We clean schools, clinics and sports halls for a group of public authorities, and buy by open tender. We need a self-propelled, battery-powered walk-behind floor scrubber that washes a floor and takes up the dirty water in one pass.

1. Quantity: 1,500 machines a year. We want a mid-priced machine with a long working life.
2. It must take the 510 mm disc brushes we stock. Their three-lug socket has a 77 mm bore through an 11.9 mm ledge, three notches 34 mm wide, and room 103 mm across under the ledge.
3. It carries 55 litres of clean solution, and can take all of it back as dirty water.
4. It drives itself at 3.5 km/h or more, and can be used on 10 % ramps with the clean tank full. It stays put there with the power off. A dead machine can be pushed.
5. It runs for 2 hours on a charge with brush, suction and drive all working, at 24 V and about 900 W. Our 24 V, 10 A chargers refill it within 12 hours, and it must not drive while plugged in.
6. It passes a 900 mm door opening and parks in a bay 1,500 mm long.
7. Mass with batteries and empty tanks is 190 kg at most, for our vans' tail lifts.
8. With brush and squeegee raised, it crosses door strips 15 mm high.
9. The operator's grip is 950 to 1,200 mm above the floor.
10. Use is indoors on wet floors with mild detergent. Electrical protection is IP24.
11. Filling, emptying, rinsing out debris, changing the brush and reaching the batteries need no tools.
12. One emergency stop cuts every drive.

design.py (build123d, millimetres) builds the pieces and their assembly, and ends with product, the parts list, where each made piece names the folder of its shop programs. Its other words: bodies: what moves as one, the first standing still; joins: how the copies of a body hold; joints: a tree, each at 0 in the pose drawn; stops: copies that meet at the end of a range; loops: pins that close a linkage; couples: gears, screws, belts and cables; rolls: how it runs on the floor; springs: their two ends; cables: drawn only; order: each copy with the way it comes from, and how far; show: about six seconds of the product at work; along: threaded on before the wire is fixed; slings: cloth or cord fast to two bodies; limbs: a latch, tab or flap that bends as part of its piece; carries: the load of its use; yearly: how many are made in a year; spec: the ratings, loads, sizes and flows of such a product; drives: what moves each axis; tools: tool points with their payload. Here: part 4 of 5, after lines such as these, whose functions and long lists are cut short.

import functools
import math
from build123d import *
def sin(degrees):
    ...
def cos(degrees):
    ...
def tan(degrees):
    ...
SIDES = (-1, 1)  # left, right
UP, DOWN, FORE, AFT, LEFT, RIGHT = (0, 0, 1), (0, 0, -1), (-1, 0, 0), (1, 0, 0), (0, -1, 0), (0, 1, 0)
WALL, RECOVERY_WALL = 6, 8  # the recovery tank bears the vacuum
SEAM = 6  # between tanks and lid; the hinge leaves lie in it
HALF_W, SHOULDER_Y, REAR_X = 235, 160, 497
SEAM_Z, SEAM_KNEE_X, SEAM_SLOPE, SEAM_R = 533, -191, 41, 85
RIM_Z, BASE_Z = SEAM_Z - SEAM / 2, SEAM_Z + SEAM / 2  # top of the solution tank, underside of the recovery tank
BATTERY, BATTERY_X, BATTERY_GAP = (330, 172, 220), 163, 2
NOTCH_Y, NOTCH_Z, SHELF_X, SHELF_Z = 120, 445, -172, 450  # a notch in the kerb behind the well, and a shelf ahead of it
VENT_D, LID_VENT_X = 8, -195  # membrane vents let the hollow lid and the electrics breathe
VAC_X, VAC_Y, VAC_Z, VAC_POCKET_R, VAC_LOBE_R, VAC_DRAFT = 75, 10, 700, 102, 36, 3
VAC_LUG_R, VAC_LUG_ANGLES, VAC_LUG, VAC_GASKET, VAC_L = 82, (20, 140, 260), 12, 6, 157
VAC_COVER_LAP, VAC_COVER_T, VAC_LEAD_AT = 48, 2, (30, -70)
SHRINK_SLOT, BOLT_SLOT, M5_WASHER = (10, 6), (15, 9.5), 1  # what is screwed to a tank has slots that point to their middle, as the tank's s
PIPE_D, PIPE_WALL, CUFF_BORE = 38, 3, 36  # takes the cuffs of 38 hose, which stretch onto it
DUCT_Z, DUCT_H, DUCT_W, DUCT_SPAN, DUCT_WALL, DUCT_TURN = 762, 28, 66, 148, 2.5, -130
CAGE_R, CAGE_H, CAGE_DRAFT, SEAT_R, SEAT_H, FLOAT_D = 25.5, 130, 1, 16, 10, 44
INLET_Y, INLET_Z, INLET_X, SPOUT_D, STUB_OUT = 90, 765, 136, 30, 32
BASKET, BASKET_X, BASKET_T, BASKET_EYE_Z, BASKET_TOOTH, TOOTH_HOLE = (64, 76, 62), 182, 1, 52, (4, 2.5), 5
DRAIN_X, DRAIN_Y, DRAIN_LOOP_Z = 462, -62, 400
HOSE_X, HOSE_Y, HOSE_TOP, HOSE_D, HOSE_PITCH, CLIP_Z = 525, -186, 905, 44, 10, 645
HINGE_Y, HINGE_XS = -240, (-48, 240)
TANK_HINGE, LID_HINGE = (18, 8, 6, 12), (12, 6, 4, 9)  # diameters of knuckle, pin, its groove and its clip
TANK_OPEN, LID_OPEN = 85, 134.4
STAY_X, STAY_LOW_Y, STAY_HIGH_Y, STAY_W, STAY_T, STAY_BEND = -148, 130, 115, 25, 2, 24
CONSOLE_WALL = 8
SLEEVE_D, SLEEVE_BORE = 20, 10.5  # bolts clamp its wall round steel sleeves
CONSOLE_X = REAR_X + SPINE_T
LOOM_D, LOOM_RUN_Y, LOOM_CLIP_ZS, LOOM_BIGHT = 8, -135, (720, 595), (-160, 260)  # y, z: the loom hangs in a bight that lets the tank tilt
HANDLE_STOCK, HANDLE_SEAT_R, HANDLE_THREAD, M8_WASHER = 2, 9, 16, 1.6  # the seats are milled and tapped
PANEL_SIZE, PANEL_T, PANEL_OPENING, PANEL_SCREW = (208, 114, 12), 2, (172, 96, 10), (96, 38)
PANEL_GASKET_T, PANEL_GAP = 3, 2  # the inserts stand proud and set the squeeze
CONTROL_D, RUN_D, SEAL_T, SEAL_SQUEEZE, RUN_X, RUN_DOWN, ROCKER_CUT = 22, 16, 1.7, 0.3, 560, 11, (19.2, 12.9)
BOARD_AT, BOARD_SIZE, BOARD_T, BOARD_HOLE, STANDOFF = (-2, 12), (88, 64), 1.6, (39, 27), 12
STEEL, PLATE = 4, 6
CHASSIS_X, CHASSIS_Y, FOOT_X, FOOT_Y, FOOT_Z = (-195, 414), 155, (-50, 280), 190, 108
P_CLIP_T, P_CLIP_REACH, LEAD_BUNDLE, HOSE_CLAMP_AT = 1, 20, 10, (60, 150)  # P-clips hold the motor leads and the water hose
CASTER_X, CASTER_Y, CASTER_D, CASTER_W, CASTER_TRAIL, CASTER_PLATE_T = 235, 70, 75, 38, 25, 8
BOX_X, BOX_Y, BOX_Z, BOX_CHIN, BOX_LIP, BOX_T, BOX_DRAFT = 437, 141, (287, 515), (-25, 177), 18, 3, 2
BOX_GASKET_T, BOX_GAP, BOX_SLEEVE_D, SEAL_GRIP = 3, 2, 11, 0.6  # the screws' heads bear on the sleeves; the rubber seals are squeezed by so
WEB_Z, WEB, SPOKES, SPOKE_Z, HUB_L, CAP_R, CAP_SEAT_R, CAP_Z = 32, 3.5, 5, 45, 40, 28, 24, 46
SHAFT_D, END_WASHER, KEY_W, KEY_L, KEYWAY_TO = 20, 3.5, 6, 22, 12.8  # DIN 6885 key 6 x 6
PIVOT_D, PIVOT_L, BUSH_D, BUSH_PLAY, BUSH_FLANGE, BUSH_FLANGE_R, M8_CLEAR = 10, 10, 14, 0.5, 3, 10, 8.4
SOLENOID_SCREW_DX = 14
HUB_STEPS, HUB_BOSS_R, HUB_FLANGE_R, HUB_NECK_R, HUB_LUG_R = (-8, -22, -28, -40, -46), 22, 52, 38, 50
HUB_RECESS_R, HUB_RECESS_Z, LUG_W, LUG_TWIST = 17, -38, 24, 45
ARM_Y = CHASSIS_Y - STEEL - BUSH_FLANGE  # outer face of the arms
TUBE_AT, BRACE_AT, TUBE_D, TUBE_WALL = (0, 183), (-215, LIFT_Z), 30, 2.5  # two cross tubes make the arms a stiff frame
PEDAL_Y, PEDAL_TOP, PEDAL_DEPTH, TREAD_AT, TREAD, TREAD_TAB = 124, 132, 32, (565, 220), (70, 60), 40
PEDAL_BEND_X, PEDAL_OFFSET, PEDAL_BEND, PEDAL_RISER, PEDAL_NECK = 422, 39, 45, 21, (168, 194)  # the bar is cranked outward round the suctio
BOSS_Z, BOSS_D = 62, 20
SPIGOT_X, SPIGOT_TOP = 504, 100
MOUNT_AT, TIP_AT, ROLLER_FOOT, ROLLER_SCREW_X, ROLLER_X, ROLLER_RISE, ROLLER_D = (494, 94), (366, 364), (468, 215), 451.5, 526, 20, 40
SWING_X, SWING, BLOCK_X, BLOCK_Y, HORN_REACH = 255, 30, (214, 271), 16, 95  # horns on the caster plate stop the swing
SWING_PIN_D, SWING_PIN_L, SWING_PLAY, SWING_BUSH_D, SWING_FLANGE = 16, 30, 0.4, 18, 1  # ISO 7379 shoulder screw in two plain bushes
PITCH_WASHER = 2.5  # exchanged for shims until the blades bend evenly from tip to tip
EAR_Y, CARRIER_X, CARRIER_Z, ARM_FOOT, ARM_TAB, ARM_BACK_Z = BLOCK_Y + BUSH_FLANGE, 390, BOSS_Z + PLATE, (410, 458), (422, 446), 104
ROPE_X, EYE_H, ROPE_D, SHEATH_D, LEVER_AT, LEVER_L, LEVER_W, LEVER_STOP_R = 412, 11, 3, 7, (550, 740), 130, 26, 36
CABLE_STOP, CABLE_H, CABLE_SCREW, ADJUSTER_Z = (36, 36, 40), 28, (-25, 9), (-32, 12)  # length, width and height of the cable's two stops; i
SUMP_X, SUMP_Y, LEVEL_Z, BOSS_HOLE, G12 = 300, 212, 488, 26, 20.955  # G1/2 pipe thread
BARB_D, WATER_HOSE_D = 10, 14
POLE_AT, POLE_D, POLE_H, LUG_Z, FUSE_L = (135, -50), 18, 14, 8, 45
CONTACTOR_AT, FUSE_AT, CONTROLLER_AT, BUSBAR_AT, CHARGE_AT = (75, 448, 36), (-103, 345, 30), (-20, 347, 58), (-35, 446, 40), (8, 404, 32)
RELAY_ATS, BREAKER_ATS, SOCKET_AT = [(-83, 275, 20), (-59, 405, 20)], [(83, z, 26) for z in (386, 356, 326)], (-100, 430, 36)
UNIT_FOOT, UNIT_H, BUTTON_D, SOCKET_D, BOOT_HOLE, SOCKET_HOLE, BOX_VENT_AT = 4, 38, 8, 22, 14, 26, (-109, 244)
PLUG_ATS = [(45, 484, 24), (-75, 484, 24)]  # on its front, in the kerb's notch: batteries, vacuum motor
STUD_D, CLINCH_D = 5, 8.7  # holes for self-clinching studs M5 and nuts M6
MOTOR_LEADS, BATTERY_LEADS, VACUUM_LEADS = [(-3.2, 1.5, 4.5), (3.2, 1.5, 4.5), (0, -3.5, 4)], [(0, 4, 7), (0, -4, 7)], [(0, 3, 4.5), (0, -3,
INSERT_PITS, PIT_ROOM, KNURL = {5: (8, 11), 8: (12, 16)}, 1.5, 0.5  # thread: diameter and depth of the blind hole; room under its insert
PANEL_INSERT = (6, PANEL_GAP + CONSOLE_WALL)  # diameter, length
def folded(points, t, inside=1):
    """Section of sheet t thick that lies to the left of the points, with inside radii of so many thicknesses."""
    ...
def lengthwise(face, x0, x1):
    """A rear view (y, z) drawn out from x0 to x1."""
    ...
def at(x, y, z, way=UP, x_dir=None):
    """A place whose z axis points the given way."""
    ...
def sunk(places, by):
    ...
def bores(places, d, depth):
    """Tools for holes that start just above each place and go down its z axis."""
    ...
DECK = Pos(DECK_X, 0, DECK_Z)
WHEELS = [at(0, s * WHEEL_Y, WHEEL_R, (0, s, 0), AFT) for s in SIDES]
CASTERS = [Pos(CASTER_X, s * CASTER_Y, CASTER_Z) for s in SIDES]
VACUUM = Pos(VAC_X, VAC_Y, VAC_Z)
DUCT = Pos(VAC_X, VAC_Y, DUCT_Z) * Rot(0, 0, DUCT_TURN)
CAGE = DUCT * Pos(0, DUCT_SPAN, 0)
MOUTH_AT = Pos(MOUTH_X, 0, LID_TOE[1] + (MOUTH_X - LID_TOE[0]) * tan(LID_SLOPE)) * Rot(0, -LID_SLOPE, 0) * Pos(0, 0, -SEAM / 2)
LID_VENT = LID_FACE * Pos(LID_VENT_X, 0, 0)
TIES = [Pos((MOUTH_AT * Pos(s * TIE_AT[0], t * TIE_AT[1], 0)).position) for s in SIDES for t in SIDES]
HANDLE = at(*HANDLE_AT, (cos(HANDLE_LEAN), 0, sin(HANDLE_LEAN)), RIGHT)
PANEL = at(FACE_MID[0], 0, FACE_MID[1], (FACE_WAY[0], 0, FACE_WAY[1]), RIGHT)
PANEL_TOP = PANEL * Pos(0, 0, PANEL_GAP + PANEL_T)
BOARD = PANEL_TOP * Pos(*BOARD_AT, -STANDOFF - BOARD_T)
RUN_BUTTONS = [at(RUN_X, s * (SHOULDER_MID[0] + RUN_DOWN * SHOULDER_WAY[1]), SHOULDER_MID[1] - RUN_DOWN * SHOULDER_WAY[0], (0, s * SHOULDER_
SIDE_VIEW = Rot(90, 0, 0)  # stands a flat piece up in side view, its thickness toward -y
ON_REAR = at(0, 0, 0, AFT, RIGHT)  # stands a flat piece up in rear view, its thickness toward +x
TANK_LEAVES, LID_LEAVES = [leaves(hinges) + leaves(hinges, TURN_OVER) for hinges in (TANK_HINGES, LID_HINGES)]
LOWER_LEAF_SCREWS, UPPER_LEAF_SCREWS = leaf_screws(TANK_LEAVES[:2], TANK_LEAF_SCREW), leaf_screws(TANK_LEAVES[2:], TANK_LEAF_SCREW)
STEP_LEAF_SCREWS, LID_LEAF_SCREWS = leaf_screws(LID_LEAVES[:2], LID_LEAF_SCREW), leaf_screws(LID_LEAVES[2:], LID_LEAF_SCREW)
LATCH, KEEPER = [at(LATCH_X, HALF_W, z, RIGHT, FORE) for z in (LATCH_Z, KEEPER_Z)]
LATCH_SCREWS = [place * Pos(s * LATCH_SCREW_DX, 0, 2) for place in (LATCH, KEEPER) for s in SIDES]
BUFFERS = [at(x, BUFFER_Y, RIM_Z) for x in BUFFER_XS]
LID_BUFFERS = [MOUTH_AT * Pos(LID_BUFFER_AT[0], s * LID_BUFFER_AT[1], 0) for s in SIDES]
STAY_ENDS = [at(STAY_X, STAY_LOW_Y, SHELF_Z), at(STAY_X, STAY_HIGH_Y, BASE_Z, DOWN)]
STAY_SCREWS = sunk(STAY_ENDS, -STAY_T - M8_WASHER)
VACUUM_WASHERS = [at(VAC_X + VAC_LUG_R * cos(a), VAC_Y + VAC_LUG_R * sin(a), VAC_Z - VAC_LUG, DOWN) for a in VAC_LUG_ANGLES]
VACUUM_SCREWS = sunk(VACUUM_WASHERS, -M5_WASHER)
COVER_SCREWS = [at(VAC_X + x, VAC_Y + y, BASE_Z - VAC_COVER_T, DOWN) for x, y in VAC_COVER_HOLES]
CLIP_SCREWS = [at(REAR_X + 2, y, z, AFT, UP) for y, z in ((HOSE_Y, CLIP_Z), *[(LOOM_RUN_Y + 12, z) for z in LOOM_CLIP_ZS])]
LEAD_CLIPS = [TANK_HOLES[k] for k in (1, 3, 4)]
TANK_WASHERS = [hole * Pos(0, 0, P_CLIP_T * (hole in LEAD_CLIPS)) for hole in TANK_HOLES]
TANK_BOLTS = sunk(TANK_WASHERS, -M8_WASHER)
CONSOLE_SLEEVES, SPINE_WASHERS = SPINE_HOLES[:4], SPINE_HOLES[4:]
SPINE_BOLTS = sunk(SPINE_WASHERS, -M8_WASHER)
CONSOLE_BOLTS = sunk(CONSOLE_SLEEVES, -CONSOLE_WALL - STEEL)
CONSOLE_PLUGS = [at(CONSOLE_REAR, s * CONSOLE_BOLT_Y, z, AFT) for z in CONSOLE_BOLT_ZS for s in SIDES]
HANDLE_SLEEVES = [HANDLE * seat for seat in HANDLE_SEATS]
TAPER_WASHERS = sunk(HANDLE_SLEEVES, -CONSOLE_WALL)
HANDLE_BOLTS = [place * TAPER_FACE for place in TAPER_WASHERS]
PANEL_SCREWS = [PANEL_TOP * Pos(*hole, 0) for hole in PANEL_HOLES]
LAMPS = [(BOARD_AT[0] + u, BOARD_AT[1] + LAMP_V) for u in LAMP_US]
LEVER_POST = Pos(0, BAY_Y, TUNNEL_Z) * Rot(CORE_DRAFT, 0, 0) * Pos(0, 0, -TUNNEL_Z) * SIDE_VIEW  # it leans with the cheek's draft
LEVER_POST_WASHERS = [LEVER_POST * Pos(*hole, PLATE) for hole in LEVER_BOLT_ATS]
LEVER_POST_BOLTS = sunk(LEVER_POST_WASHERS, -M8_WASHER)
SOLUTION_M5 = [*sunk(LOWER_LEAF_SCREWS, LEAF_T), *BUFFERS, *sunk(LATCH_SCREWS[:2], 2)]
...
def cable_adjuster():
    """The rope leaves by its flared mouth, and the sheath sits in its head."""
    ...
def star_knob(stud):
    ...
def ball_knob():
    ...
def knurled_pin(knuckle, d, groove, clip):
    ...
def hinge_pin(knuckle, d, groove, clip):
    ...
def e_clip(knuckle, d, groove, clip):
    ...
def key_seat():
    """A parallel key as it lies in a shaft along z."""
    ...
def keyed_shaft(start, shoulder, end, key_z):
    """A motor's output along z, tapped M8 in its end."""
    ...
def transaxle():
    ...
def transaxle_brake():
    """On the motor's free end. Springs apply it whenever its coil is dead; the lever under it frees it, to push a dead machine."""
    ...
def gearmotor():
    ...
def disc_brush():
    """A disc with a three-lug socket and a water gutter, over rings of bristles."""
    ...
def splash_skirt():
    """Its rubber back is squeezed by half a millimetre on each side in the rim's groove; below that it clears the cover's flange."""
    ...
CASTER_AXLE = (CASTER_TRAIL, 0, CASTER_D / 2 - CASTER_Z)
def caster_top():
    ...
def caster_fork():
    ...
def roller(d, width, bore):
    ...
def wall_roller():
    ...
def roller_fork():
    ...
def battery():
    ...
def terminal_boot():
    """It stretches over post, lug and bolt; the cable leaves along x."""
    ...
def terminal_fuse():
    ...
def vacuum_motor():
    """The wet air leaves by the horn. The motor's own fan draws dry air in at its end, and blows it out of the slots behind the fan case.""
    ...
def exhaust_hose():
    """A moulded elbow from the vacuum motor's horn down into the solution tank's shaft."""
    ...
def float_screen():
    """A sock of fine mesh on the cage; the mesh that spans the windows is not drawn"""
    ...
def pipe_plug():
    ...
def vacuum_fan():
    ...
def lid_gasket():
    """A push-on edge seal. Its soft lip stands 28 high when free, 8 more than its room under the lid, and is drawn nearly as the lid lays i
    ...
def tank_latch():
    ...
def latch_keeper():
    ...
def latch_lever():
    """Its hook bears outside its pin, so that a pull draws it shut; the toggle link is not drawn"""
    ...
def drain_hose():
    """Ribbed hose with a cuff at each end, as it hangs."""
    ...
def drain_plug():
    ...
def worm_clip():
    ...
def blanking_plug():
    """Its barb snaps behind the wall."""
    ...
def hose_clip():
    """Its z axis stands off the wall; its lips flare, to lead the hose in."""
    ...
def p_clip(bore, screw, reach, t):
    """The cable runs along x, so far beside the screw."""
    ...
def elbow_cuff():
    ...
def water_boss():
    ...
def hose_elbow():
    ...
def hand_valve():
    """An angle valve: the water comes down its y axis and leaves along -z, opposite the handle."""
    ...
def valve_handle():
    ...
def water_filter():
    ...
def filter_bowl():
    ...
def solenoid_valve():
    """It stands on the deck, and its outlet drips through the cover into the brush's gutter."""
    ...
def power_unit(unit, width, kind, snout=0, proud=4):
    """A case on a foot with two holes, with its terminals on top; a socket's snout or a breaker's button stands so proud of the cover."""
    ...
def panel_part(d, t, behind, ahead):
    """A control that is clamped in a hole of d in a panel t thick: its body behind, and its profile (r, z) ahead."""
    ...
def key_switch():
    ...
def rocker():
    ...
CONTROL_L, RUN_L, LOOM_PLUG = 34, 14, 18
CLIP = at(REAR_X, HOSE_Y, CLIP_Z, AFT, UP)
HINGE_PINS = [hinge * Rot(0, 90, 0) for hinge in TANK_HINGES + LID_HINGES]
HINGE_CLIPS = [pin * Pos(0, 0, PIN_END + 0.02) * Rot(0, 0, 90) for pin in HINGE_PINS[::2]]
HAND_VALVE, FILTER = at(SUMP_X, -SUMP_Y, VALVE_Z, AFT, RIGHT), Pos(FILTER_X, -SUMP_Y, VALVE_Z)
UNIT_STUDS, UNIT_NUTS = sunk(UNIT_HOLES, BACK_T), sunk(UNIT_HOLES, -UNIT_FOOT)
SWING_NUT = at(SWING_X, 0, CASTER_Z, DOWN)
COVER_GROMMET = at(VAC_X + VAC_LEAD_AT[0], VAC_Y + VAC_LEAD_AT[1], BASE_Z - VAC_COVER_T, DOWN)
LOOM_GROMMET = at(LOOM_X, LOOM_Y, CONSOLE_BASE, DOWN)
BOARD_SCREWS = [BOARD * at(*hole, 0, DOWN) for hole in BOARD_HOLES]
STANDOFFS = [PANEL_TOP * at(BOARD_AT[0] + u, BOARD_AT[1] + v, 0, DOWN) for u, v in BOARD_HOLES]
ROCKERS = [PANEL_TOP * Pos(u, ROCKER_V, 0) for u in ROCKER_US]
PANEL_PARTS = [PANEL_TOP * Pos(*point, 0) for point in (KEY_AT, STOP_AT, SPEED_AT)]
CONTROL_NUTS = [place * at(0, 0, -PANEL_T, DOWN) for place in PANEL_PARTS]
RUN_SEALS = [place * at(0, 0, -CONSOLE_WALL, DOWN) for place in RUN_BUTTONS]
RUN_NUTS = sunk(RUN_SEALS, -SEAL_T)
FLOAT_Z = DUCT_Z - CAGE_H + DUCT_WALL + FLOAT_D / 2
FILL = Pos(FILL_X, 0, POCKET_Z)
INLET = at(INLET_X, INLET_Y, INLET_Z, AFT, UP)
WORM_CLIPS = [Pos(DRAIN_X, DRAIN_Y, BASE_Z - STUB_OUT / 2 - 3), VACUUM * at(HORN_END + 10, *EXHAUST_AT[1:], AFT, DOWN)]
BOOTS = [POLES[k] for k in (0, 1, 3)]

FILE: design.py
TERMINAL_BOLTS = sunk(BOOTS, -POLE_H)
INLET_CUFF = at(REAR_X + STUB_OUT + 2, INLET_Y, INLET_Z, AFT, DOWN)


def stay_strap():
    """Webbing that lies in a bight on the shelf while the tank is shut, and is taut when it is open."""
    reach, drop, tail = STAY_HIGH_Y - HINGE_Y, BASE_Z - SEAM_Z, STAY_W / 2
    taut = math.dist((STAY_LOW_Y, SHELF_Z), (HINGE_Y + reach * cos(TANK_OPEN) - drop * sin(TANK_OPEN), SEAM_Z + reach * sin(TANK_OPEN) + drop * cos(TANK_OPEN)))
    y = (STAY_LOW_Y + STAY_HIGH_Y + math.pi * STAY_BEND - taut) / 2 - STAY_BEND
    side = folded([(STAY_HIGH_Y + tail, BASE_Z), (STAY_HIGH_Y - 2 * tail, BASE_Z), (y, SHELF_Z + 2 * STAY_BEND), (y, SHELF_Z), (STAY_LOW_Y + tail, SHELF_Z)], STAY_T, STAY_BEND / STAY_T - 1)
    return solid_of([lengthwise(side, STAY_X - tail, STAY_X + tail)], bores(sunk(STAY_ENDS, -STAY_T), M8_CLEAR, STAY_T + 1))


if __name__ == "__main__":
    bush, bumper, hub, tyre, cap = make_pivot_bush(), make_bumper_wheel(), make_wheel_hub(), make_tyre(), make_wheel_cap()
    m8x16, m6x12, pivot = cap_screw(8, 16), button_screw(6, 12), shoulder_screw(PIVOT_L)
    m8x20, m8_washer, vent, buffer = cap_screw(8, 20), washer(M8_CLEAR, 16, M8_WASHER), vent_plug(), solid_of([disc(20, 0, SEAM), disc(5, -8, 0)])
    m8x12, m8_nut, m5x10, sleeve = cap_screw(8, 12), nut(8, 13, 6.8), button_screw(5, 10), washer(SLEEVE_BORE, SLEEVE_D, CONSOLE_WALL)
    m5_insert, m8_insert, leaf_screw = tank_insert(5), tank_insert(8), countersunk_screw(5, 12)
    lift_arm, pad, bracket, roller_bracket, spring = make_lift_arm(), make_deck_pad(), make_deck_bracket(), make_roller_bracket(), make_squeegee_spring()
    half_shaft, top, fork, knob, cell = keyed_shaft(-40, 0, HUB_L - 1, HUB_L / 2), caster_top(), caster_fork(), star_knob(True), battery()
    relay, breaker, plug = power_unit(RELAY_ATS[0], 28, "relay"), power_unit(BREAKER_ATS[0], 24, "breaker", BUTTON_D), power_unit(PLUG_ATS[0], 44, "plug")

    def copies(part, places):
        return [place * part for place in places]

    assembly = Compound(children=[
        Location() * make_chassis(),  # Chassis-1
        Location() * make_caster_plate(),  # Caster plate-1
        *copies(m8x16, AXLE_BOLTS),  # Axle bolt
        *copies(m8x12, CASTER_PLATE_BOLTS),  # Caster plate bolt
        HOSE_CLAMP * p_clip(WATER_HOSE_D, 8, P_CLIP_REACH, P_CLIP_T),  # Water hose clip-1
        HOSE_CLAMP * Pos(0, 0, P_CLIP_T) * m8x12,  # Clip bolt-1
        HOSE_CLAMP * at(0, 0, -STEEL, DOWN) * m8_nut,  # Clip nut-1
        Location() * transaxle(),  # Transaxle-1
        Location() * transaxle_brake(),  # Transaxle brake-1
        *copies(half_shaft, WHEELS),  # Half shaft
        *copies(make_hub_sleeve(), WHEELS),  # Hub sleeve
        *copies(hub, WHEELS),  # Wheel hub
        *copies(tyre, WHEELS),  # Tyre
        *copies(cap, sunk(WHEELS, -CAP_Z)),  # Wheel cap
        *copies(solid_of([key_seat()]), SHAFT_KEYS),  # Shaft key
        *copies(washer(8.4, 30, END_WASHER), SHAFT_ENDS),  # Shaft washer
        *copies(m8x16, sunk(SHAFT_ENDS, -END_WASHER)),  # Shaft bolt
        *copies(top, CASTERS),  # Caster top
        *copies(fork, CASTERS),  # Caster fork
        *copies(roller(CASTER_D, CASTER_W, 10.1), [caster * Pos(CASTER_AXLE) for caster in CASTERS]),  # Caster wheel
        *copies(button_screw(8, 12), CASTER_SCREWS),  # Caster screw

        *copies(lift_arm, [Pos(0, y, 0) * SIDE_VIEW for y in (PLATE - ARM_Y, ARM_Y)]),  # Lift arm
        *copies(make_lift_tube(), [Pos(x, 0, z) * SIDE_VIEW for x, z in (TUBE_AT, BRACE_AT)]),  # Lift tube
        Pos(0, PEDAL_Y + PLATE / 2, 0) * SIDE_VIEW * make_pedal_bar(),  # Pedal bar-1
        Pos(TREAD_AT[0], PEDAL_Y + PEDAL_OFFSET, TREAD_AT[1]) * make_pedal_tread(),  # Pedal tread-1
        Pos(0, PLATE - ARM_Y, 0) * SIDE_VIEW * make_level_link(),  # Level link-1
        *copies(bush, PIVOTS),  # Pivot bush
        *copies(pivot, PIVOTS),  # Pivot screw
        *copies(m8_nut, PIVOT_NUTS),  # Pivot nut
        DECK * make_deck_cover(),  # Deck cover-1
        DECK * make_deck_rim(),  # Deck rim-1
        DECK * splash_skirt(),  # Splash skirt-1
        *copies(pad, DECK_BRACKETS),  # Deck pad
        *copies(bracket, DECK_BRACKETS),  # Deck bracket
        *copies(cap_screw(8, 30), PAD_BOLTS),  # Pad bolt
        *copies(nut(8, 13, 6.8, 2.4), DECK_NUTS),  # Deck nut
        DECK * gearmotor(),  # Brush gearmotor-1
        DECK * keyed_shaft(40, HUB_STEPS[0], HUB_RECESS_Z + 1, (HUB_STEPS[0] + HUB_RECESS_Z) / 2),  # Brush shaft-1
        *copies(m8x16, GEARBOX_BOLTS),  # Gearbox bolt
        DECK * make_brush_hub(),  # Brush hub-1
        DECK * disc_brush(),  # Disc brush-1
        SOLENOID * solenoid_valve(),  # Solenoid valve-1
        *copies(button_screw(4, 12), SOLENOID_SCREWS),  # Valve screw
        BUMPERS[0] * wall_roller(),  # Wall roller-1
        *copies(bumper, BUMPERS[1:]),  # Bumper wheel
        *copies(shoulder_screw(20), BUMPERS),  # Bumper screw
        Location() * make_swing_block(),  # Swing block-1
        *copies(swing_bush(), SWING_BUSHES),  # Swing bush
        Pos(SWING_X, 0, FOOT_Z) * washer(13, 24, PITCH_WASHER),  # Pitch washer-1
        SWING_PIVOT * shoulder_screw(SWING_PIN_L, SWING_PIN_D),  # Swing pin-1
        SWING_NUT * nut(12, 18, 6),  # Swing nut-1
        *copies(make_squeegee_arm(), [Pos(0, y, 0) * SIDE_VIEW for y in (-EAR_Y, EAR_Y + PLATE)]),  # Squeegee arm
        Location() * make_squeegee_carrier(),  # Squeegee carrier-1
        *copies(spring, SPRINGS),  # Squeegee spring
        Location() * make_squeegee_beam(),  # Squeegee beam-1
        Location() * make_front_blade(),  # Front blade-1
        Location() * make_rear_blade(),  # Rear blade-1
        Location() * make_front_strap(),  # Front strap-1
        Location() * make_rear_strap(),  # Rear strap-1
        *copies(m6x12, BLADE_SCREWS),  # Blade screw
        *copies(wing_screw(), WING_SCREWS),  # Wing screw
        *copies(knob, STAR_KNOBS),  # Star knob
        *copies(roller_bracket, [Pos(0, s * ROLLER_FOOT[1], 0) for s in SIDES]),  # Roller bracket
        *copies(m6x12, ROLLER_SCREWS),  # Roller bracket screw
        *copies(roller_fork(), ROLLERS),  # Roller fork
        *copies(roller(ROLLER_D, 16, 6.1), sunk(ROLLERS, -ROLLER_D / 2)),  # Support roller
        *copies(m8_nut, sunk(ROLLERS, 6.8 - ROLLER_Z)),  # Roller nut
        *copies(star_knob(False), sunk(ROLLERS, -ROLLER_Z - STEEL)),  # Roller knob
        Pos(SPIGOT_X, 0, BOSS_Z + 8) * washer(CUFF_BORE - 0.4, 46, 45),  # Suction cuff-1
        *copies(eye_bolt(), ROPE_EYES),  # Eye bolt
        Location() * make_back_plate(),  # Back plate-1
        *copies(m6x12, BACK_BOLTS),  # Back plate screw
        *copies(clinch_nut(), BACK_NUTS),  # Back plate nut
        *copies(lead_seal(MOTOR_LEADS), LEAD_SEALS[:2]),  # Motor lead seal
        LEAD_SEALS[2] * lead_seal(BATTERY_LEADS),  # Battery lead seal-1
        LEAD_SEALS[3] * lead_seal(VACUUM_LEADS),  # Vacuum lead seal-1
        BOX * make_electrics_cover(),  # Electrics cover-1
        BOX * Pos(0, 0, -BOX_GAP) * make_electrics_gasket(),  # Electrics gasket-1
        *copies(washer(6.6, BOX_SLEEVE_D, BOX_T + BOX_GAP), sunk(BOX_SCREWS, BOX_T + BOX_GAP)),  # Cover sleeve
        *copies(breaker_boot(), BREAKER_BOOTS),  # Breaker boot
        *copies(grommet(BOX_T, SOCKET_HOLE + SEAL_GRIP, SOCKET_D - SEAL_GRIP), SOCKET_SEALS),  # Socket seal
        *copies(vent, [BOX_VENT, LID_VENT]),  # Vent plug
        *copies(m6x12, BOX_SCREWS),  # Electrics cover screw
        LEVER_POST * make_lever_post(),  # Lever post-1
        *copies(m8_washer, LEVER_POST_WASHERS),  # Lever post washer
        *copies(m8x20, LEVER_POST_BOLTS),  # Lever post bolt
        LEVER * make_squeegee_lever(),  # Squeegee lever-1
        *copies(m8x12, LEVER_STOPS),  # Lever stop screw
        *copies(make_cable_stop(), CABLE_STOPS),  # Cable stop
        *copies(m6x12, CABLE_STOP_SCREWS),  # Cable stop screw
        *copies(cable_adjuster(), ADJUSTERS),  # Cable adjuster
        *copies(m8_nut, ADJUSTER_NUTS),  # Adjuster nut
        LEVER * Pos(LEVER_L, 0, PLATE) * ball_knob(),  # Ball knob-1
        on_back(CONTACTOR_AT) * power_unit(CONTACTOR_AT, 46, "contactor"),  # Main contactor-1
        on_back(FUSE_AT) * power_unit(FUSE_AT, 24, "fuse"),  # Fuse block-1
        on_back(CONTROLLER_AT) * power_unit(CONTROLLER_AT, 66, "controller"),  # Traction controller-1
        *copies(relay, [on_back(unit) for unit in RELAY_ATS]),  # Motor relay
        on_back(BUSBAR_AT) * power_unit(BUSBAR_AT, 18, "busbar"),  # Minus busbar-1
        on_back(SOCKET_AT) * power_unit(SOCKET_AT, 22, "socket", SOCKET_D, LOOM_PLUG),  # Loom socket-1
        on_back(CHARGE_AT) * power_unit(CHARGE_AT, 30, "charge", SOCKET_D),  # Charge socket-1
        *copies(breaker, [on_back(unit) for unit in BREAKER_ATS[:2]]),  # Motor breaker
        on_back(BREAKER_ATS[2]) * breaker,  # Traction breaker-1
        *copies(solid_of([disc(STUD_D, 0, 15)]), UNIT_STUDS),  # Unit stud
        *copies(nut(5, 8, 4.7, 1.5), UNIT_NUTS),  # Unit nut
        on_back(PLUG_ATS[0]) * plug,  # Battery plug-1
        on_back(PLUG_ATS[1]) * plug,  # Vacuum plug-1
        *copies(m6x12, PLUG_SCREWS),  # Plug screw
        Location() * make_solution_tank(),  # Solution tank-1
        *copies(m5_insert, SOLUTION_M5),  # Solution tank insert M5
        *copies(m8_insert, SOLUTION_M8),  # Solution tank insert M8
        *copies(m8_washer, TANK_WASHERS),  # Tank washer
        *copies(m8x20, TANK_BOLTS),  # Tank bolt
        *copies(p_clip(LEAD_BUNDLE, 8, P_CLIP_REACH, P_CLIP_T), LEAD_CLIPS),  # Lead clip
        *copies(water_boss(), WATER_BOSSES),  # Water boss
        *copies(hose_elbow(), WATER_BOSSES[1:]),  # Hose elbow
        HAND_VALVE * hand_valve(),  # Hand valve-1
        HAND_VALVE * valve_handle(),  # Valve handle-1
        FILTER * water_filter(),  # Water filter-1
        FILTER * filter_bowl(),  # Filter bowl-1
        *copies(buffer, BUFFERS),  # Tank buffer
        FILL * make_fill_cover(),  # Fill cover-1
        *copies(cell, BATTERIES),  # Battery
        POLES[2] * terminal_fuse(),  # Main fuse-1
        *copies(m8x12, TERMINAL_BOLTS),  # Terminal bolt
        *copies(terminal_boot(), BOOTS),  # Terminal boot
        *copies(make_tank_hinge_leaf(), TANK_LEAVES),  # Tank hinge leaf
        *copies(make_lid_hinge_leaf(), LID_LEAVES),  # Lid hinge leaf
        *copies(leaf_screw, LOWER_LEAF_SCREWS + UPPER_LEAF_SCREWS + STEP_LEAF_SCREWS + LID_LEAF_SCREWS),  # Leaf screw
        HINGE_PINS[0] * hinge_pin(*TANK_HINGE),  # Tank hinge pin-1
        HINGE_PINS[1] * knurled_pin(*TANK_HINGE),  # Floating tank hinge pin-1
        HINGE_CLIPS[0] * e_clip(*TANK_HINGE),  # Tank hinge clip-1
        HINGE_PINS[2] * hinge_pin(*LID_HINGE),  # Lid hinge pin-1
        HINGE_PINS[3] * knurled_pin(*LID_HINGE),  # Floating lid hinge pin-1
        HINGE_CLIPS[1] * e_clip(*LID_HINGE),  # Lid hinge clip-1
        Location() * stay_strap(),  # Stay strap-1
        *copies(m8_washer, sunk(STAY_ENDS, -STAY_T)),  # Stay washer
        *copies(button_screw(8, 12), STAY_SCREWS),  # Stay screw
        LATCH * tank_latch(),  # Tank latch-1
        LATCH * latch_lever(),  # Latch lever-1
        KEEPER * latch_keeper(),  # Latch keeper-1
        *copies(m5x10, LATCH_SCREWS),  # Latch screw
        Location() * make_recovery_tank(),  # Recovery tank-1
        *copies(m5_insert, RECOVERY_M5),  # Recovery tank insert M5
        *copies(m8_insert, RECOVERY_M8),  # Recovery tank insert M8
        *copies(tie_plug(), TIES),  # Tie plug
        *copies(buffer, LID_BUFFERS),  # Lid buffer
        INLET * make_inlet_pipe(),  # Inlet pipe-1
        INLET * pipe_plug(),  # Pipe plug-1
        INLET_CUFF * elbow_cuff(),  # Inlet cuff-1
        Pos(DRAIN_X, DRAIN_Y, BASE_Z - STUB_OUT) * make_drain_stub(),  # Drain stub-1
        Location() * drain_hose(),  # Drain hose-1
        *copies(worm_clip(), WORM_CLIPS),  # Worm clip
        Pos(HOSE_X, HOSE_Y, HOSE_TOP) * drain_plug(),  # Drain plug-1
        CLIP * hose_clip(),  # Hose clip-1
        *copies(p_clip(LOOM_D, 5, 12, 2), sunk(CLIP_SCREWS[1:], 2)),  # Loom clip
        VACUUM * make_standpipe(),  # Standpipe-1
        DUCT * make_air_duct(),  # Air duct-1
        DUCT * Pos(0, 0, DUCT_H) * make_duct_cover(),  # Duct cover-1
        CAGE * make_float_cage(),  # Float cage-1
        CAGE * float_screen(),  # Float screen-1
        CAGE * Pos(0, 0, FLOAT_Z - DUCT_Z) * solid_of([Solid.make_sphere(FLOAT_D / 2)]),  # Float ball-1
        Pos(BASKET_X, INLET_Y, INLET_Z - BASKET_EYE_Z - 0.2) * make_debris_basket(),  # Debris basket-1
        VACUUM * Pos(0, 0, -VAC_GASKET) * make_vacuum_gasket(),  # Vacuum gasket-1
        VACUUM * vacuum_motor(),  # Vacuum motor-1
        VACUUM * vacuum_fan(),  # Vacuum fan-1
        VACUUM * exhaust_hose(),  # Exhaust hose-1
        *copies(washer(5.3, 10, M5_WASHER), VACUUM_WASHERS),  # Vacuum motor washer
        *copies(cap_screw(5, 20), VACUUM_SCREWS),  # Vacuum motor screw
        Pos(VAC_X, VAC_Y, BASE_Z - VAC_COVER_T) * make_vacuum_cover(),  # Vacuum cover-1
        Pos(VAC_X, VAC_Y, BASE_Z) * make_silencer_pad(),  # Silencer pad-1
        COVER_GROMMET * grommet(VAC_COVER_T),  # Cover grommet-1
        *copies(m5x10, COVER_SCREWS + CLIP_SCREWS),  # Cover screw
        MOUTH_AT * lid_gasket(),  # Lid gasket-1
        Location() * make_lid(),  # Lid-1
        *copies(m5_insert, LID_M5),  # Lid insert M5
        Location() * make_console(),  # Console-1
        *copies(solid_of([disc(PANEL_INSERT[0], -PANEL_INSERT[1], 0)], [disc(5, -PANEL_INSERT[1], 0)]), CONSOLE_M5),  # Console insert M5
        *copies(sleeve, CONSOLE_SLEEVES + HANDLE_SLEEVES),  # Bolt sleeve
        Pos(REAR_X, 0, 0) * ON_REAR * make_spine_plate(),  # Spine plate-1
        *copies(m8_washer, SPINE_WASHERS),  # Spine washer
        *copies(m8x20, SPINE_BOLTS),  # Spine bolt
        Pos(CONSOLE_X + CONSOLE_WALL, 0, 0) * ON_REAR * make_clamp_plate(),  # Clamp plate-1
        *copies(cap_screw(8, 30), CONSOLE_BOLTS),  # Console bolt
        *copies(blanking_plug(), CONSOLE_PLUGS),  # Blanking plug
        LOOM_GROMMET * grommet(CONSOLE_WALL),  # Loom grommet-1
        HANDLE * make_loop_handle(),  # Loop handle-1
        *copies(make_handle_washer(), TAPER_WASHERS),  # Handle washer
        *copies(cap_screw(8, 25), HANDLE_BOLTS),  # Handle bolt
        *copies(panel_part(RUN_D, CONSOLE_WALL, RUN_L, [(10, 0), (10, 2), (7, 2), (7, 4)]), RUN_BUTTONS),  # Run button
        *copies(washer(RUN_D, 20, SEAL_T + SEAL_SQUEEZE), sunk(RUN_SEALS, SEAL_SQUEEZE)),  # Run button seal
        *copies(nut(RUN_D, 18, 3), RUN_NUTS),  # Run button nut
        PANEL * make_panel_gasket(),  # Panel gasket-1
        PANEL * Pos(0, 0, PANEL_GAP) * make_control_panel(),  # Control panel-1
        *copies(m5x10, PANEL_SCREWS),  # Panel screw
        *copies(washer(3, 4.2, STANDOFF), STANDOFFS),  # Standoff
        BOARD * make_panel_board(),  # Panel board-1
        *copies(board_screw(), BOARD_SCREWS),  # Board screw
        *copies(panel_part(3.3, PANEL_T, 8, [(2.4, 0), (1.6, 0.8)]), [PANEL_TOP * Pos(*lamp, 0) for lamp in LAMPS]),  # Light pipe
        PANEL_PARTS[0] * key_switch(),  # Key switch-1
        PANEL_PARTS[1] * panel_part(CONTROL_D, PANEL_T, CONTROL_L, [(14, 0), (14, 8), (8, 8), (8, 14), (20, 14), (20, 24, 7)]),  # Emergency stop button-1
        PANEL_PARTS[2] * panel_part(CONTROL_D, PANEL_T, CONTROL_L, [(14, 0), (14, 4), (10, 5), (9, 18, 2)]),  # Speed knob-1
        *copies(nut(CONTROL_D, 26, 4), CONTROL_NUTS),  # Control nut
        *copies(rocker(), ROCKERS),  # Rocker switch
    ])


# ================================================================ product
def each(name, *numbers):
    """Names of copies: each("Pin", 3) is the first three, each("Pin", 2, 4) the second to the fourth."""
    first, last = numbers if len(numbers) == 2 else (1, *numbers)
    return [f"{name}-{k}" for k in range(first, last + 1)]


def point(place, *local):
    return [round(v, 2) for v in (place * Pos(*local or (0, 0, 0))).position]


def way_of(place, local=UP):
    return [round(v, 5) for v in (place * Pos(*local)).position - place.position]


def made(name, material, finish):
    return {name: {"folder": name.lower().replace(" ", "_"), "material": material, "finish": finish}}


def thread(male, d, start, end, pitch=None):
    return {"male": male, "d": d, "pitch": pitch or {4: 0.7, 5: 0.8, 6: 1, 8: 1.25, 12: 1.75, G12: 1.814}.get(d, 1), "from": list(start), "to": list(end)}


def on_axis(male, d, z0, z1):
    return [thread(male, d, (0, 0, z0), (0, 0, z1))]


def bought(name, what, finish=None, material=None, grams=None, **more):
    return {name: {key: value for key, value in dict(bought=what, finish=finish, material=material, grams=grams, **more).items() if value}}


def put(names, way, travel, **more):
    return {"put": [names] if isinstance(names, str) else names, "from": list(way), "travel": travel, **more}


def fit(name, places, travel, first=1, sign=1):
    """Steps that bring copies in along their places' z axes."""
    steps = {}
    for k, place in enumerate(places, first):
        steps.setdefault(tuple(sign * v + 0 for v in way_of(place)), []).append(f"{name}-{k}")
    return [put(names, way, travel) for way, names in steps.items()]


def group(name, first, *steps):
    return {"group": name, "steps": [{"put": [first] if isinstance(first, str) else first}, *steps]}


def hinge(name, on, moves, origin, axis, limits=None, **more):
    return {"name": name, "type": "hinge", "on": on, "moves": moves, "at": list(origin), "axis": list(axis), **({"range": list(limits)} if limits else {}), **more}


def cable(d, finish, body, *corners, bend=0):
    """A run through corners with bends of 3.1 diameters, or of the radius given; a name among the corners changes the body."""
    points, bodies = [], []
    for corner in corners:
        if isinstance(corner, str):
            body = corner
        else:
            points, bodies = [*points, Vector(*corner)], [*bodies, body]
    legs = [(b - a).normalized() for a, b in zip(points, points[1:])]
    marks = [(bodies[0], points[0], legs[0])]
    for on, p, a, b in zip(bodies[1:], points[1:], legs, legs[1:]):
        reach = (bend or 3.1 * d) * tan(a.get_angle(b) / 2)
        marks += [(on, p - a * reach, a), (on, p + b * reach, b)]
    marks.append((bodies[-1], points[-1], legs[-1]))
    marks = [m for m, before in zip(marks, [None, *marks]) if not before or (m[1] - before[1]).length > 1]
    return {"d": d, "finish": finish, "through": [[on, [round(v, 1) for v in p], [round(v, 3) for v in way]] for on, p, way in marks]}


GREY, RIM_GREY, BLACK, ZINC, BLADE = "#9aa9bb plastic", "#74879c plastic", "black plastic", "zinc steel", "#c8532a rubber"
S235, S355, STAINLESS, CHASSIS_PAINT = "mild steel S235", "structural steel S355", "stainless steel 304", "#26292d paint"
TRANSAXLE = "geared DC motor 24 V 400 W 2950 rpm 25:1 as a transaxle, with differential, spring-applied brake 24 V 1 N m with hand release, sealed bearings and suppression capacitors"
GEARMOTOR = "geared DC motor 24 V 550 W 3000 rpm 20:1, with lip seal and suppression capacitors"
BLOWER = "two-stage tangential bypass vacuum motor 24 V 500 W 12.5 kPa, with its own cooling fan, thermal cut-out and suppression capacitors"
TOGGLE = "over-centre toggle latch with safety spring, 1.5 kN"
CASTER, ROLLER, BALL_VALVE = "heavy-duty plate swivel caster 75 x 38, 200 kg", "stem roller 40, M8", "mini angle ball valve G1/2"
STRAINER = "in-line strainer G1/2 to 10 barb, 80 mesh, with clear bowl"
CONTROL_THREAD = on_axis(True, CONTROL_D, 0, -12)


def shoulder(name, length):
    return bought(name, f"shoulder screw ISO 7379 10 x {length} M8, thread lock", "stainless steel", STAINLESS, threads=on_axis(True, 8, 0, -13))


def inserts(d, *tanks):
    hole, depth = INSERT_PITS[d]
    return alike(f"heat-set insert M{d} x {depth - PIT_ROOM} for polyethylene, knurl {hole + KNURL} for a hole of {hole}", *[f"{tank} insert M{d}" for tank in tanks],
                 finish="brass", material="brass C360", threads=on_axis(False, d, 0, PIT_ROOM - depth))


def alike(what, *names, **more):
    return {k: v for name in names for k, v in bought(name, what, **more).items()}


def stainless(what, *names):
    return alike(what, *names, finish="stainless steel", material=STAINLESS)


def rubber(what, *names):
    return alike(what, *names, finish="black rubber", material="rubber EPDM")

PIECES = {
    **made("Solution tank", "HDPE", GREY), **made("Recovery tank", "HDPE", GREY), **made("Lid", "HDPE", GREY), **made("Console", "HDPE", GREY),
    **made("Loop handle", "aluminium A356", "#bcc5d1 paint"), **made("Handle washer", "aluminium 6061-T6", "aluminium"), **made("Spine plate", S235, "#9aa9bb paint"), **made("Clamp plate", S235, ZINC), **made("Panel gasket", "foam", "black foam"),
    **made("Control panel", STAINLESS, "#30343a paint"), **made("Panel board", "FR4", "green"), **made("Fill cover", "PP", "#55585e plastic"),
    **made("Tank hinge leaf", "aluminium 6063-T6", "#33373d paint"), **made("Lid hinge leaf", "aluminium 6063-T6", "#9aa9bb paint"),
    **made("Inlet pipe", "HDPE", BLACK), **made("Drain stub", "HDPE", BLACK), **made("Standpipe", "HDPE", BLACK),
    **made("Air duct", "HDPE", BLACK), **made("Duct cover", "HDPE", BLACK), **made("Float cage", "HDPE", "white plastic"), **made("Debris basket", STAINLESS, "stainless steel"),
    **made("Vacuum gasket", "foam", "black foam"), **made("Vacuum cover", "aluminium 5052-H32", CHASSIS_PAINT), **made("Silencer pad", "foam", "grey foam"),
    **made("Chassis", S235, CHASSIS_PAINT), **made("Caster plate", S235, CHASSIS_PAINT), **made("Back plate", S235, CHASSIS_PAINT), **made("Electrics cover", "ABS V0", BLACK),
    **made("Lift arm", S355, ZINC), **made("Level link", S235, ZINC), **made("Lift tube", S235, ZINC), **made("Pedal bar", S355, ZINC), **made("Pedal tread", S235, ZINC),
    **made("Squeegee lever", S235, ZINC), **made("Pivot bush", "acetal (POM)", BLACK),
    **made("Deck cover", "aluminium 5052-H32", "aluminium"), **made("Deck rim", "PP", RIM_GREY), **made("Deck pad", "aluminium 5052-H32", "aluminium"), **made("Deck bracket", S235, ZINC),
    **made("Brush hub", "aluminium 6061-T6", "aluminium"), **made("Bumper wheel", "PP", "#3a434b plastic"),
    **made("Hub sleeve", "free-cutting steel 11SMnPb30", ZINC), **made("Wheel hub", "PA6-GF30", "#c6cbd6 plastic"), **made("Tyre", "rubber NR", "#5b646c rubber"), **made("Wheel cap", "TPE", "#66717b plastic"),
    **made("Squeegee beam", "aluminium A356", "#8794a5 paint"), **made("Front blade", "rubber NR", BLADE), **made("Rear blade", "rubber NR", BLADE),
    **made("Front strap", STAINLESS, "#7d8b9c paint"), **made("Rear strap", STAINLESS, "stainless steel"), **made("Roller bracket", S235, CHASSIS_PAINT),
    **made("Squeegee arm", S235, ZINC), **made("Squeegee carrier", S235, ZINC), **made("Swing block", "aluminium 6061-T6", "aluminium"), **made("Squeegee spring", STAINLESS, "stainless steel"),
    **made("Lever post", S355, CHASSIS_PAINT), **made("Cable stop", S235, ZINC), **made("Electrics gasket", "foam", "black foam"),

    **bought("Transaxle", TRANSAXLE, "#34383e paint", "aluminium A380", 12800, threads=[thread(False, 8, point(bolt, 0, 0, -STEEL), point(bolt, 0, 0, -STEEL - 15)) for bolt in AXLE_BOLTS]),
    **bought("Transaxle brake", TRANSAXLE, ZINC, S235, 700), **bought("Half shaft", TRANSAXLE, "steel", "steel C45", threads=on_axis(False, 8, HUB_L - 1, HUB_L - 19)),
    **bought("Brush gearmotor", GEARMOTOR, "aluminium", "aluminium A380", 11300, threads=[thread(False, 8, (*hole, 0), (*hole, 16)) for hole in GEARBOX_HOLES]),
    **bought("Brush shaft", GEARMOTOR, "steel", "steel C45", threads=on_axis(False, 8, HUB_RECESS_Z + 1, HUB_RECESS_Z + 19)),
    **bought("Vacuum motor", BLOWER, ZINC, "steel DC01", 2350), **bought("Vacuum fan", BLOWER, "aluminium", "aluminium 5052-H32"),
    **bought("Disc brush", "disc brush 510 with three-lug socket, PP bristles", "#22252a plastic", "PP", 2600),
    **bought("Splash skirt", "strip brush ring 575, PP bristles in a rubber back", BLACK, "rubber EPDM", 300),
    **bought("Battery", "AGM lead-acid battery 12 V 100 Ah", "#2a2c30 plastic", "PP", 30500,
             threads=[thread(False, 8, *[(s * POLE_AT[0], POLE_AT[1], BATTERY[2] + z) for z in (POLE_H, 0)]) for s in SIDES]),
    **bought("Main fuse", "battery terminal fuse 80 A in a covered holder with captive bolt M8", "#c0281e plastic", "PBT-GF30", 70, threads=on_axis(True, 8, POLE_H, POLE_H - 12)),
    **bought("Terminal boot", "insulating terminal boot 18", "black rubber", "rubber EPDM"), **bought("Wall roller", "non-marking wall roller 100 x 20, bore 10", "#3a434b plastic", "PP", 70),
    **bought("Caster top", CASTER, ZINC, S235, 330), **bought("Caster fork", CASTER, ZINC, S235, 300), **bought("Caster wheel", CASTER, "#5b646c plastic", "PA6", 180),
    **bought("Roller fork", ROLLER, ZINC, S235, 60, threads=on_axis(True, 8, 49, ROLLER_Z + STEEL + 16)), **bought("Support roller", ROLLER, "#5b646c plastic", "PA6", 20),
    **bought("Hand valve", BALL_VALVE, "nickel", "brass CW617N", 110, threads=[thread(True, G12, (0, 18, 0), (0, 29, 0)), *on_axis(True, G12, -25, -36)]), **bought("Valve handle", BALL_VALVE, BLACK, "PA6", 15),
    **bought("Water filter", STRAINER, BLACK, "PP", 50, threads=[thread(False, G12, (28, 0, 0), (15, 0, 0))]), **bought("Filter bowl", STRAINER, "clear", "PC", 15),
    **bought("Solenoid valve", "direct-acting solenoid valve 24 V 7 W, 6 mm seat, normally shut, IP65", BLACK, "PA6-GF30", 190,
             threads=[thread(False, 4, (s * SOLENOID_SCREW_DX, 0, 0), (s * SOLENOID_SCREW_DX, 0, 10.5)) for s in SIDES]),
    **bought("Water boss", "spin-weld boss G1/2", GREY, "HDPE", threads=on_axis(False, G12, 8, -WALL)),
    **bought("Hose elbow", "elbow G1/2 to 10 barb", BLACK, "PP", threads=on_axis(True, G12, 8, -3)),
    **bought("Lead clip", f"rubber-lined P-clip {LEAD_BUNDLE}", "stainless steel", STAINLESS, 6), **bought("Water hose clip", f"rubber-lined P-clip {WATER_HOSE_D}", "stainless steel", STAINLESS, 7),
    **bought("Drain hose", "ribbed drain hose 38 with cuffs", "#4c525a rubber", "rubber EPDM", 330), **bought("Drain plug", "expanding drain plug 38", "#b9c0ca plastic", "PP", 35),
    **stainless("worm-drive hose clip 32 to 50", "Worm clip"), **bought("Hose clip", "snap-in pipe clip 44", BLACK, "PP"), **bought("Loom clip", "P-clip 8", BLACK, "PA6"), **bought("Suction cuff", "hose cuff 38", "black rubber", "rubber EPDM"), **bought("Inlet cuff", "elbow hose cuff 38", "black rubber", "rubber EPDM"),
    **bought("Exhaust hose", "moulded hose elbow 38, 90 degrees", "black rubber", "rubber EPDM"), **bought("Pipe plug", "ribbed pipe plug 32", BLACK, "LDPE"),
    **bought("Float screen", "float screen 56 x 125, stainless mesh 0.3", "stainless steel", STAINLESS, 15),
    **bought("Lid gasket", "push-on edge seal with soft EPDM sponge lip 28 high, 15 N/m at 8 of squeeze, cut to length and joined", "black rubber", "foam", 150), **bought("Float ball", "hollow float ball 44", "white plastic", "PP", 20),
    **bought("Stay strap", "polyester webbing 25, 6 kN, each end folded, sewn and eyeletted", "black fabric", "fabric", 30),
    **stainless(TOGGLE, "Tank latch", "Latch lever"), **stainless("keeper for a toggle latch", "Latch keeper"),
    **bought("Main contactor", "DC contactor 80 A, coil 24 V 6 W", BLACK, "PBT-GF30", 350), **bought("Fuse block", "fuse holder with 15 A charge fuse and 2 A control fuse", BLACK, "PBT-GF30", 50),
    **bought("Battery plug", "keyed battery connector pair 120 A", "#c0281e plastic", "PC", 140), **bought("Vacuum plug", "keyed connector pair 50 A", "grey plastic", "PC", 70),
    **bought("Charge socket", "charge socket 24 V 15 A with cap and interlock contact", BLACK, "PBT-GF30", 60), **bought("Motor relay", "power relay 70 A, coil 24 V 1.8 W", BLACK, "PBT-GF30", 45),
    **bought("Traction controller", "PWM motor controller 24 V 45 A with speed ramps, regenerative braking and a 1 A output for the brake", "aluminium", "aluminium A380", 380),
    **bought("Minus busbar", "five-stud busbar 150 A", BLACK, "PBT-GF30", 90), **bought("Loom socket", "keyed 12-way plug and socket with terminal block 10 A", "grey plastic", "PA6", 50),
    **bought("Motor breaker", "push-to-reset breaker 30 A", BLACK, "bakelite", 35), **bought("Traction breaker", "push-to-reset breaker 25 A", BLACK, "bakelite", 35),
    **bought("Key switch", "key switch 22 mm, 24 V 5 A, IP65", "chrome", "zinc", 60, threads=CONTROL_THREAD),
    **bought("Emergency stop button", "latching mushroom stop switch 22 mm, 24 V 5 A, IP65", "#c0281e plastic", "PC", 50, threads=CONTROL_THREAD),
    **bought("Speed knob", "panel potentiometer 22 mm 5k with knob, IP65", BLACK, "ABS", 25, threads=CONTROL_THREAD), **bought("Control nut", "panel nut M22 x 1", "nickel", "brass C360", threads=on_axis(False, CONTROL_D, 0, 4)),
    **bought("Run button", "momentary push switch 16 mm, IP67", "#7d8b9c plastic", "PC", 10, threads=on_axis(True, RUN_D, 0, -CONSOLE_WALL - 8)), **bought("Run button nut", "panel nut M16 x 1", "nickel", "brass C360", threads=on_axis(False, RUN_D, 0, 3)),
    **bought("Rocker switch", "snap-in rocker switch 19.2 x 12.9, 24 V 6 A, IP65", BLACK, "PA6", 5), **bought("Light pipe", "pull-through light pipe 3 x 10", "clear", "silicone"), **bought("Run button seal", "sealing washer 16 x 20", "black rubber", "rubber EPDM"),
    **bought("Star knob", "star knob 46 with stud M8 x 16", BLACK, "PA6", 28, threads=on_axis(True, 8, 0, -16)), **bought("Roller knob", "star knob 46, tapped M8", BLACK, "PA6", 22, threads=on_axis(False, 8, 0, 22)),
    **bought("Ball knob", "ball knob DIN 319 25 with stud M6 x 6, thread lock", BLACK, "bakelite", 18, threads=on_axis(True, 6, 0, -PLATE)),
    **alike("rubber buffer 20 x 6 with stud M5", "Tank buffer", "Lid buffer", finish="black rubber", material="rubber NR", threads=on_axis(True, 5, 0, -8)),
    **bought("Cable adjuster", "Bowden cable adjuster M8 x 32 with flared mouth, for a sheath of 7", "nickel", "brass C360", threads=on_axis(True, 8, ADJUSTER_Z[1], ADJUSTER_Z[0] + 12)),
    **bought("Vent plug", f"press-in membrane vent for a hole of {VENT_D}, IP67", "black rubber", "TPE"), **rubber("blanking plug for a bore of 50", "Tie plug"),
    **rubber(f"sealing boot for a breaker's button, for a hole of {BOOT_HOLE}", "Breaker boot"), **rubber(f"sealing grommet {SOCKET_D} for a hole of {SOCKET_HOLE}", "Socket seal"),
    **rubber("multi-hole sealing grommet 20, 2 x 4.5 and 1 x 4", "Motor lead seal"), **rubber("multi-hole sealing grommet 20, 2 x 7", "Battery lead seal"), **rubber("multi-hole sealing grommet 20, 2 x 4.5", "Vacuum lead seal"),
    **stainless(f"knurled compression limiter 6.6 x {BOX_SLEEVE_D} x {BOX_T + BOX_GAP}", "Cover sleeve"),
    **bought("Eye bolt", "eye bolt M5 x 6, thread lock", "stainless steel", STAINLESS, threads=on_axis(True, 5, 0, -PLATE)),
    **stainless("grooved clevis pin 8 x 80", "Tank hinge pin"), **stainless("headed hinge pin 8 x 80, knurled under its head", "Floating tank hinge pin"), **bought("Tank hinge clip", "DIN6799 6"),
    **stainless("grooved clevis pin 6 x 80", "Lid hinge pin"), **stainless("headed hinge pin 6 x 80, knurled under its head", "Floating lid hinge pin"), **bought("Lid hinge clip", "DIN6799 4"),
    **bought("Shaft key", "parallel key DIN 6885 A 6 x 6 x 22", "steel", "steel C45"), **bought("Shaft washer", f"end washer 8.4 x 30 x {END_WASHER}", "stainless steel", STAINLESS),
    **bought("Bolt sleeve", f"knurled compression limiter {SLEEVE_BORE} x {SLEEVE_D} x {CONSOLE_WALL}", "stainless steel", STAINLESS), **bought("Blanking plug", "blanking plug 20", GREY, "LDPE"),
    **bought("Standoff", f"STANDOFF M3x{STANDOFF}"), **bought("Unit stud", "STUD M5x15"), **bought("Back plate nut", "CLINCH M6"), **stainless("ISO7089 M5", "Vacuum motor washer"), **stainless("ISO7089 M8", "Stay washer", "Tank washer", "Spine washer", "Lever post washer"), **stainless("ISO7089 M12", "Pitch washer"),
    **rubber("cable grommet 20", "Cover grommet", "Loom grommet"),
    **inserts(5, "Solution tank", "Recovery tank", "Lid"), **inserts(8, "Solution tank", "Recovery tank"), **bought("Console insert M5", f"INSERT M5x{PANEL_INSERT[1]}"),
    **bought("Wing screw", "wing screw DIN 316 M6 x 12", "stainless steel", STAINLESS, threads=on_axis(True, 6, 0, -12)),
    **shoulder("Pivot screw", PIVOT_L), **shoulder("Bumper screw", 20),
    **bought("Swing pin", f"shoulder screw ISO 7379 {SWING_PIN_D} x {SWING_PIN_L} M12, class 12.9, zinc flake, thread lock", ZINC, "alloy steel 42CrMo4", threads=on_axis(True, 12, 0, -18)),
    **bought("Swing bush", f"flanged plain bush {SWING_PIN_D} x {SWING_BUSH_D} x 12", "grey plastic", "acetal (POM)"), **stainless("ISO4035 M12", "Swing nut"),
    **stainless("ISO4762 M8x12, thread lock", "Caster plate bolt", "Lever stop screw", "Clip bolt"), **stainless("ISO4762 M8x16, thread lock", "Axle bolt", "Shaft bolt", "Gearbox bolt"), **stainless("ISO7380 M8x12, thread lock", "Stay screw", "Caster screw"),
    **stainless("ISO4762 M8x12", "Terminal bolt"), **stainless("ISO4762 M8x20, thread lock", "Spine bolt", "Tank bolt", "Lever post bolt"), **stainless("ISO4762 M8x25, thread lock", "Handle bolt"), **stainless("ISO4762 M8x30, thread lock", "Console bolt"), **stainless("ISO4762 M8x30", "Pad bolt"),
    **stainless("ISO7380 M6x12, thread lock", "Blade screw", "Roller bracket screw", "Back plate screw", "Cable stop screw"), **stainless("ISO7380 M6x12, nylon patch", "Plug screw", "Electrics cover screw"),
    **stainless("ISO7380 M5x10, thread lock", "Latch screw"),
    **stainless("ISO4032 M8", "Pivot nut", "Roller nut", "Adjuster nut", "Clip nut"), **stainless("ISO7040 M8", "Deck nut"), **stainless("ISO7040 M5", "Unit nut"), **stainless("ISO10642 M5x12, thread lock", "Leaf screw"),
    **stainless("ISO4762 M5x20, thread lock", "Vacuum motor screw"), **stainless("ISO7380 M5x10", "Cover screw", "Panel screw"), **stainless("ISO7380 M4x12, thread lock", "Valve screw"), **bought("Board screw", "ISO7045 M3x6"),
}

BODIES = {
    "frame": ["Chassis-1"],
    **{f"{side} wheel": [f"{name}-{k}" for name in ("Half shaft", "Hub sleeve", "Wheel hub", "Tyre", "Wheel cap", "Shaft key", "Shaft washer", "Shaft bolt")] for k, side in ((1, "left"), (2, "right"))},
    **{f"{side} {body}": [f"{name}-{k}"] for k, side in ((1, "left"), (2, "right")) for body, name in (("caster", "Caster fork"), ("caster wheel", "Caster wheel"), ("roller", "Support roller"))},
    "lift frame": [*each("Lift arm", 2), *each("Lift tube", 2), "Pedal bar-1", "Pedal tread-1", *each("Pivot screw", 2), *each("Pivot nut", 2), *each("Pivot bush", 4, 5)],
    "level link": ["Level link-1", "Pivot screw-3", "Pivot nut-3", "Pivot bush-6"],
    "rim": ["Deck rim-1", "Splash skirt-1"],
    "deck": ["Deck cover-1", *each("Deck pad", 2), *each("Deck bracket", 2), *each("Pad bolt", 4), *each("Deck nut", 5), "Brush gearmotor-1", *each("Gearbox bolt", 4),
             "Solenoid valve-1", *each("Valve screw", 2), "Bumper screw-1", *each("Pivot screw", 4, 6), *each("Pivot nut", 4, 6)],
    "brush": ["Brush shaft-1", "Brush hub-1", "Disc brush-1", "Shaft key-3", "Shaft washer-3", "Shaft bolt-3"],
    "wall roller": ["Wall roller-1"], "left bumper": ["Bumper wheel-1"], "right bumper": ["Bumper wheel-2"],
    "lever": ["Squeegee lever-1", "Pivot bush-7", "Eye bolt-2", "Ball knob-1"], "latch lever": ["Latch lever-1"],
    "swing block": ["Swing block-1", *each("Pivot screw", 8, 9), *each("Swing bush", 2)],
    "squeegee": ["Squeegee carrier-1", *each("Squeegee arm", 2), *each("Pivot bush", 8, 9), "Eye bolt-1", "Squeegee beam-1", "Front blade-1", "Rear blade-1", "Front strap-1", "Rear strap-1", *each("Blade screw", len(BLADE_SCREWS)),
                 *each("Wing screw", len(WING_SCREWS)), *each("Star knob", 4), *[c for name in ("Roller bracket", "Roller bracket screw", "Roller fork", "Roller nut", "Roller knob") for c in each(name, 2)], *each("Bumper screw", 2, 3), "Suction cuff-1"],
    "valve handle": ["Valve handle-1"], "fill cover": ["Fill cover-1"],
    "recovery tank": ["Recovery tank-1", *each("Recovery tank insert M5", len(RECOVERY_M5)), *each("Recovery tank insert M8", len(RECOVERY_M8)), *each("Tank hinge leaf", 3, 4), *each("Lid hinge leaf", 2), *each("Leaf screw", 5, 12),
                      "Stay washer-2", "Stay screw-2", *each("Cover screw", len(COVER_SCREWS + CLIP_SCREWS)), *each("Latch screw", 3, 4),
                      *[c for name in ("Lid buffer", "Loom clip", "Worm clip", "Run button", "Run button seal", "Run button nut") for c in each(name, 2)],
                      *[c for name in ("Vacuum motor washer", "Vacuum motor screw", "Light pipe", "Control nut") for c in each(name, 3)],
                      *each("Bolt sleeve", 8), *[c for name in ("Tie plug", "Spine washer", "Spine bolt", "Console bolt", "Blanking plug", "Handle washer", "Handle bolt", "Console insert M5", "Panel screw", "Rocker switch", "Standoff", "Board screw") for c in each(name, 4)],
                      *[f"{name}-1" for name in ("Inlet pipe", "Pipe plug", "Inlet cuff", "Drain stub", "Drain hose", "Drain plug", "Hose clip", "Standpipe", "Air duct", "Duct cover", "Float cage", "Float screen", "Debris basket",
                                                 "Vacuum gasket", "Vacuum motor", "Exhaust hose", "Vacuum cover", "Silencer pad", "Cover grommet", "Lid gasket", "Console", "Loom grommet", "Loop handle", "Control panel",
                                                 "Lid hinge pin", "Lid hinge clip", "Floating tank hinge pin", "Latch keeper", "Spine plate", "Clamp plate", "Panel gasket", "Panel board", "Key switch", "Emergency stop button", "Speed knob")]],
    "vacuum fan": ["Vacuum fan-1"], "float": ["Float ball-1"],
    "lid": ["Lid-1", "Floating lid hinge pin-1", "Vent plug-2", *each("Lid insert M5", 4), *each("Lid hinge leaf", 3, 4), *each("Leaf screw", 13, 16)],
}

BUSH_HOSTS = ["Chassis-1"] * 3 + ["Lift arm-1", "Lift arm-2", "Level link-1", "Squeegee lever-1", *each("Squeegee arm", 2)]
INSERT_COUNTS = [("Solution tank", 5, SOLUTION_M5), ("Solution tank", 8, SOLUTION_M8), ("Recovery tank", 5, RECOVERY_M5), ("Recovery tank", 8, RECOVERY_M8), ("Lid", 5, LID_M5)]


def joined(how, host, *names):
    return [[name, host, how] for name in names]


JOINS = [
    # Each bush's flange is also shut in between the two pieces of its pivot.
    *[[name, host, "press"] for name, host in zip(each("Pivot bush", len(PIVOTS)), BUSH_HOSTS)], *joined("press", "Swing block-1", *each("Swing bush", 2)),
    *joined("press", "Console-1", *each("Bolt sleeve", 8), *each("Console insert M5", 4)),  # set hot
    *joined("press", "Back plate-1", *each("Unit stud", len(UNIT_STUDS)), *each("Back plate nut", len(BACK_NUTS))),  # self-clinching
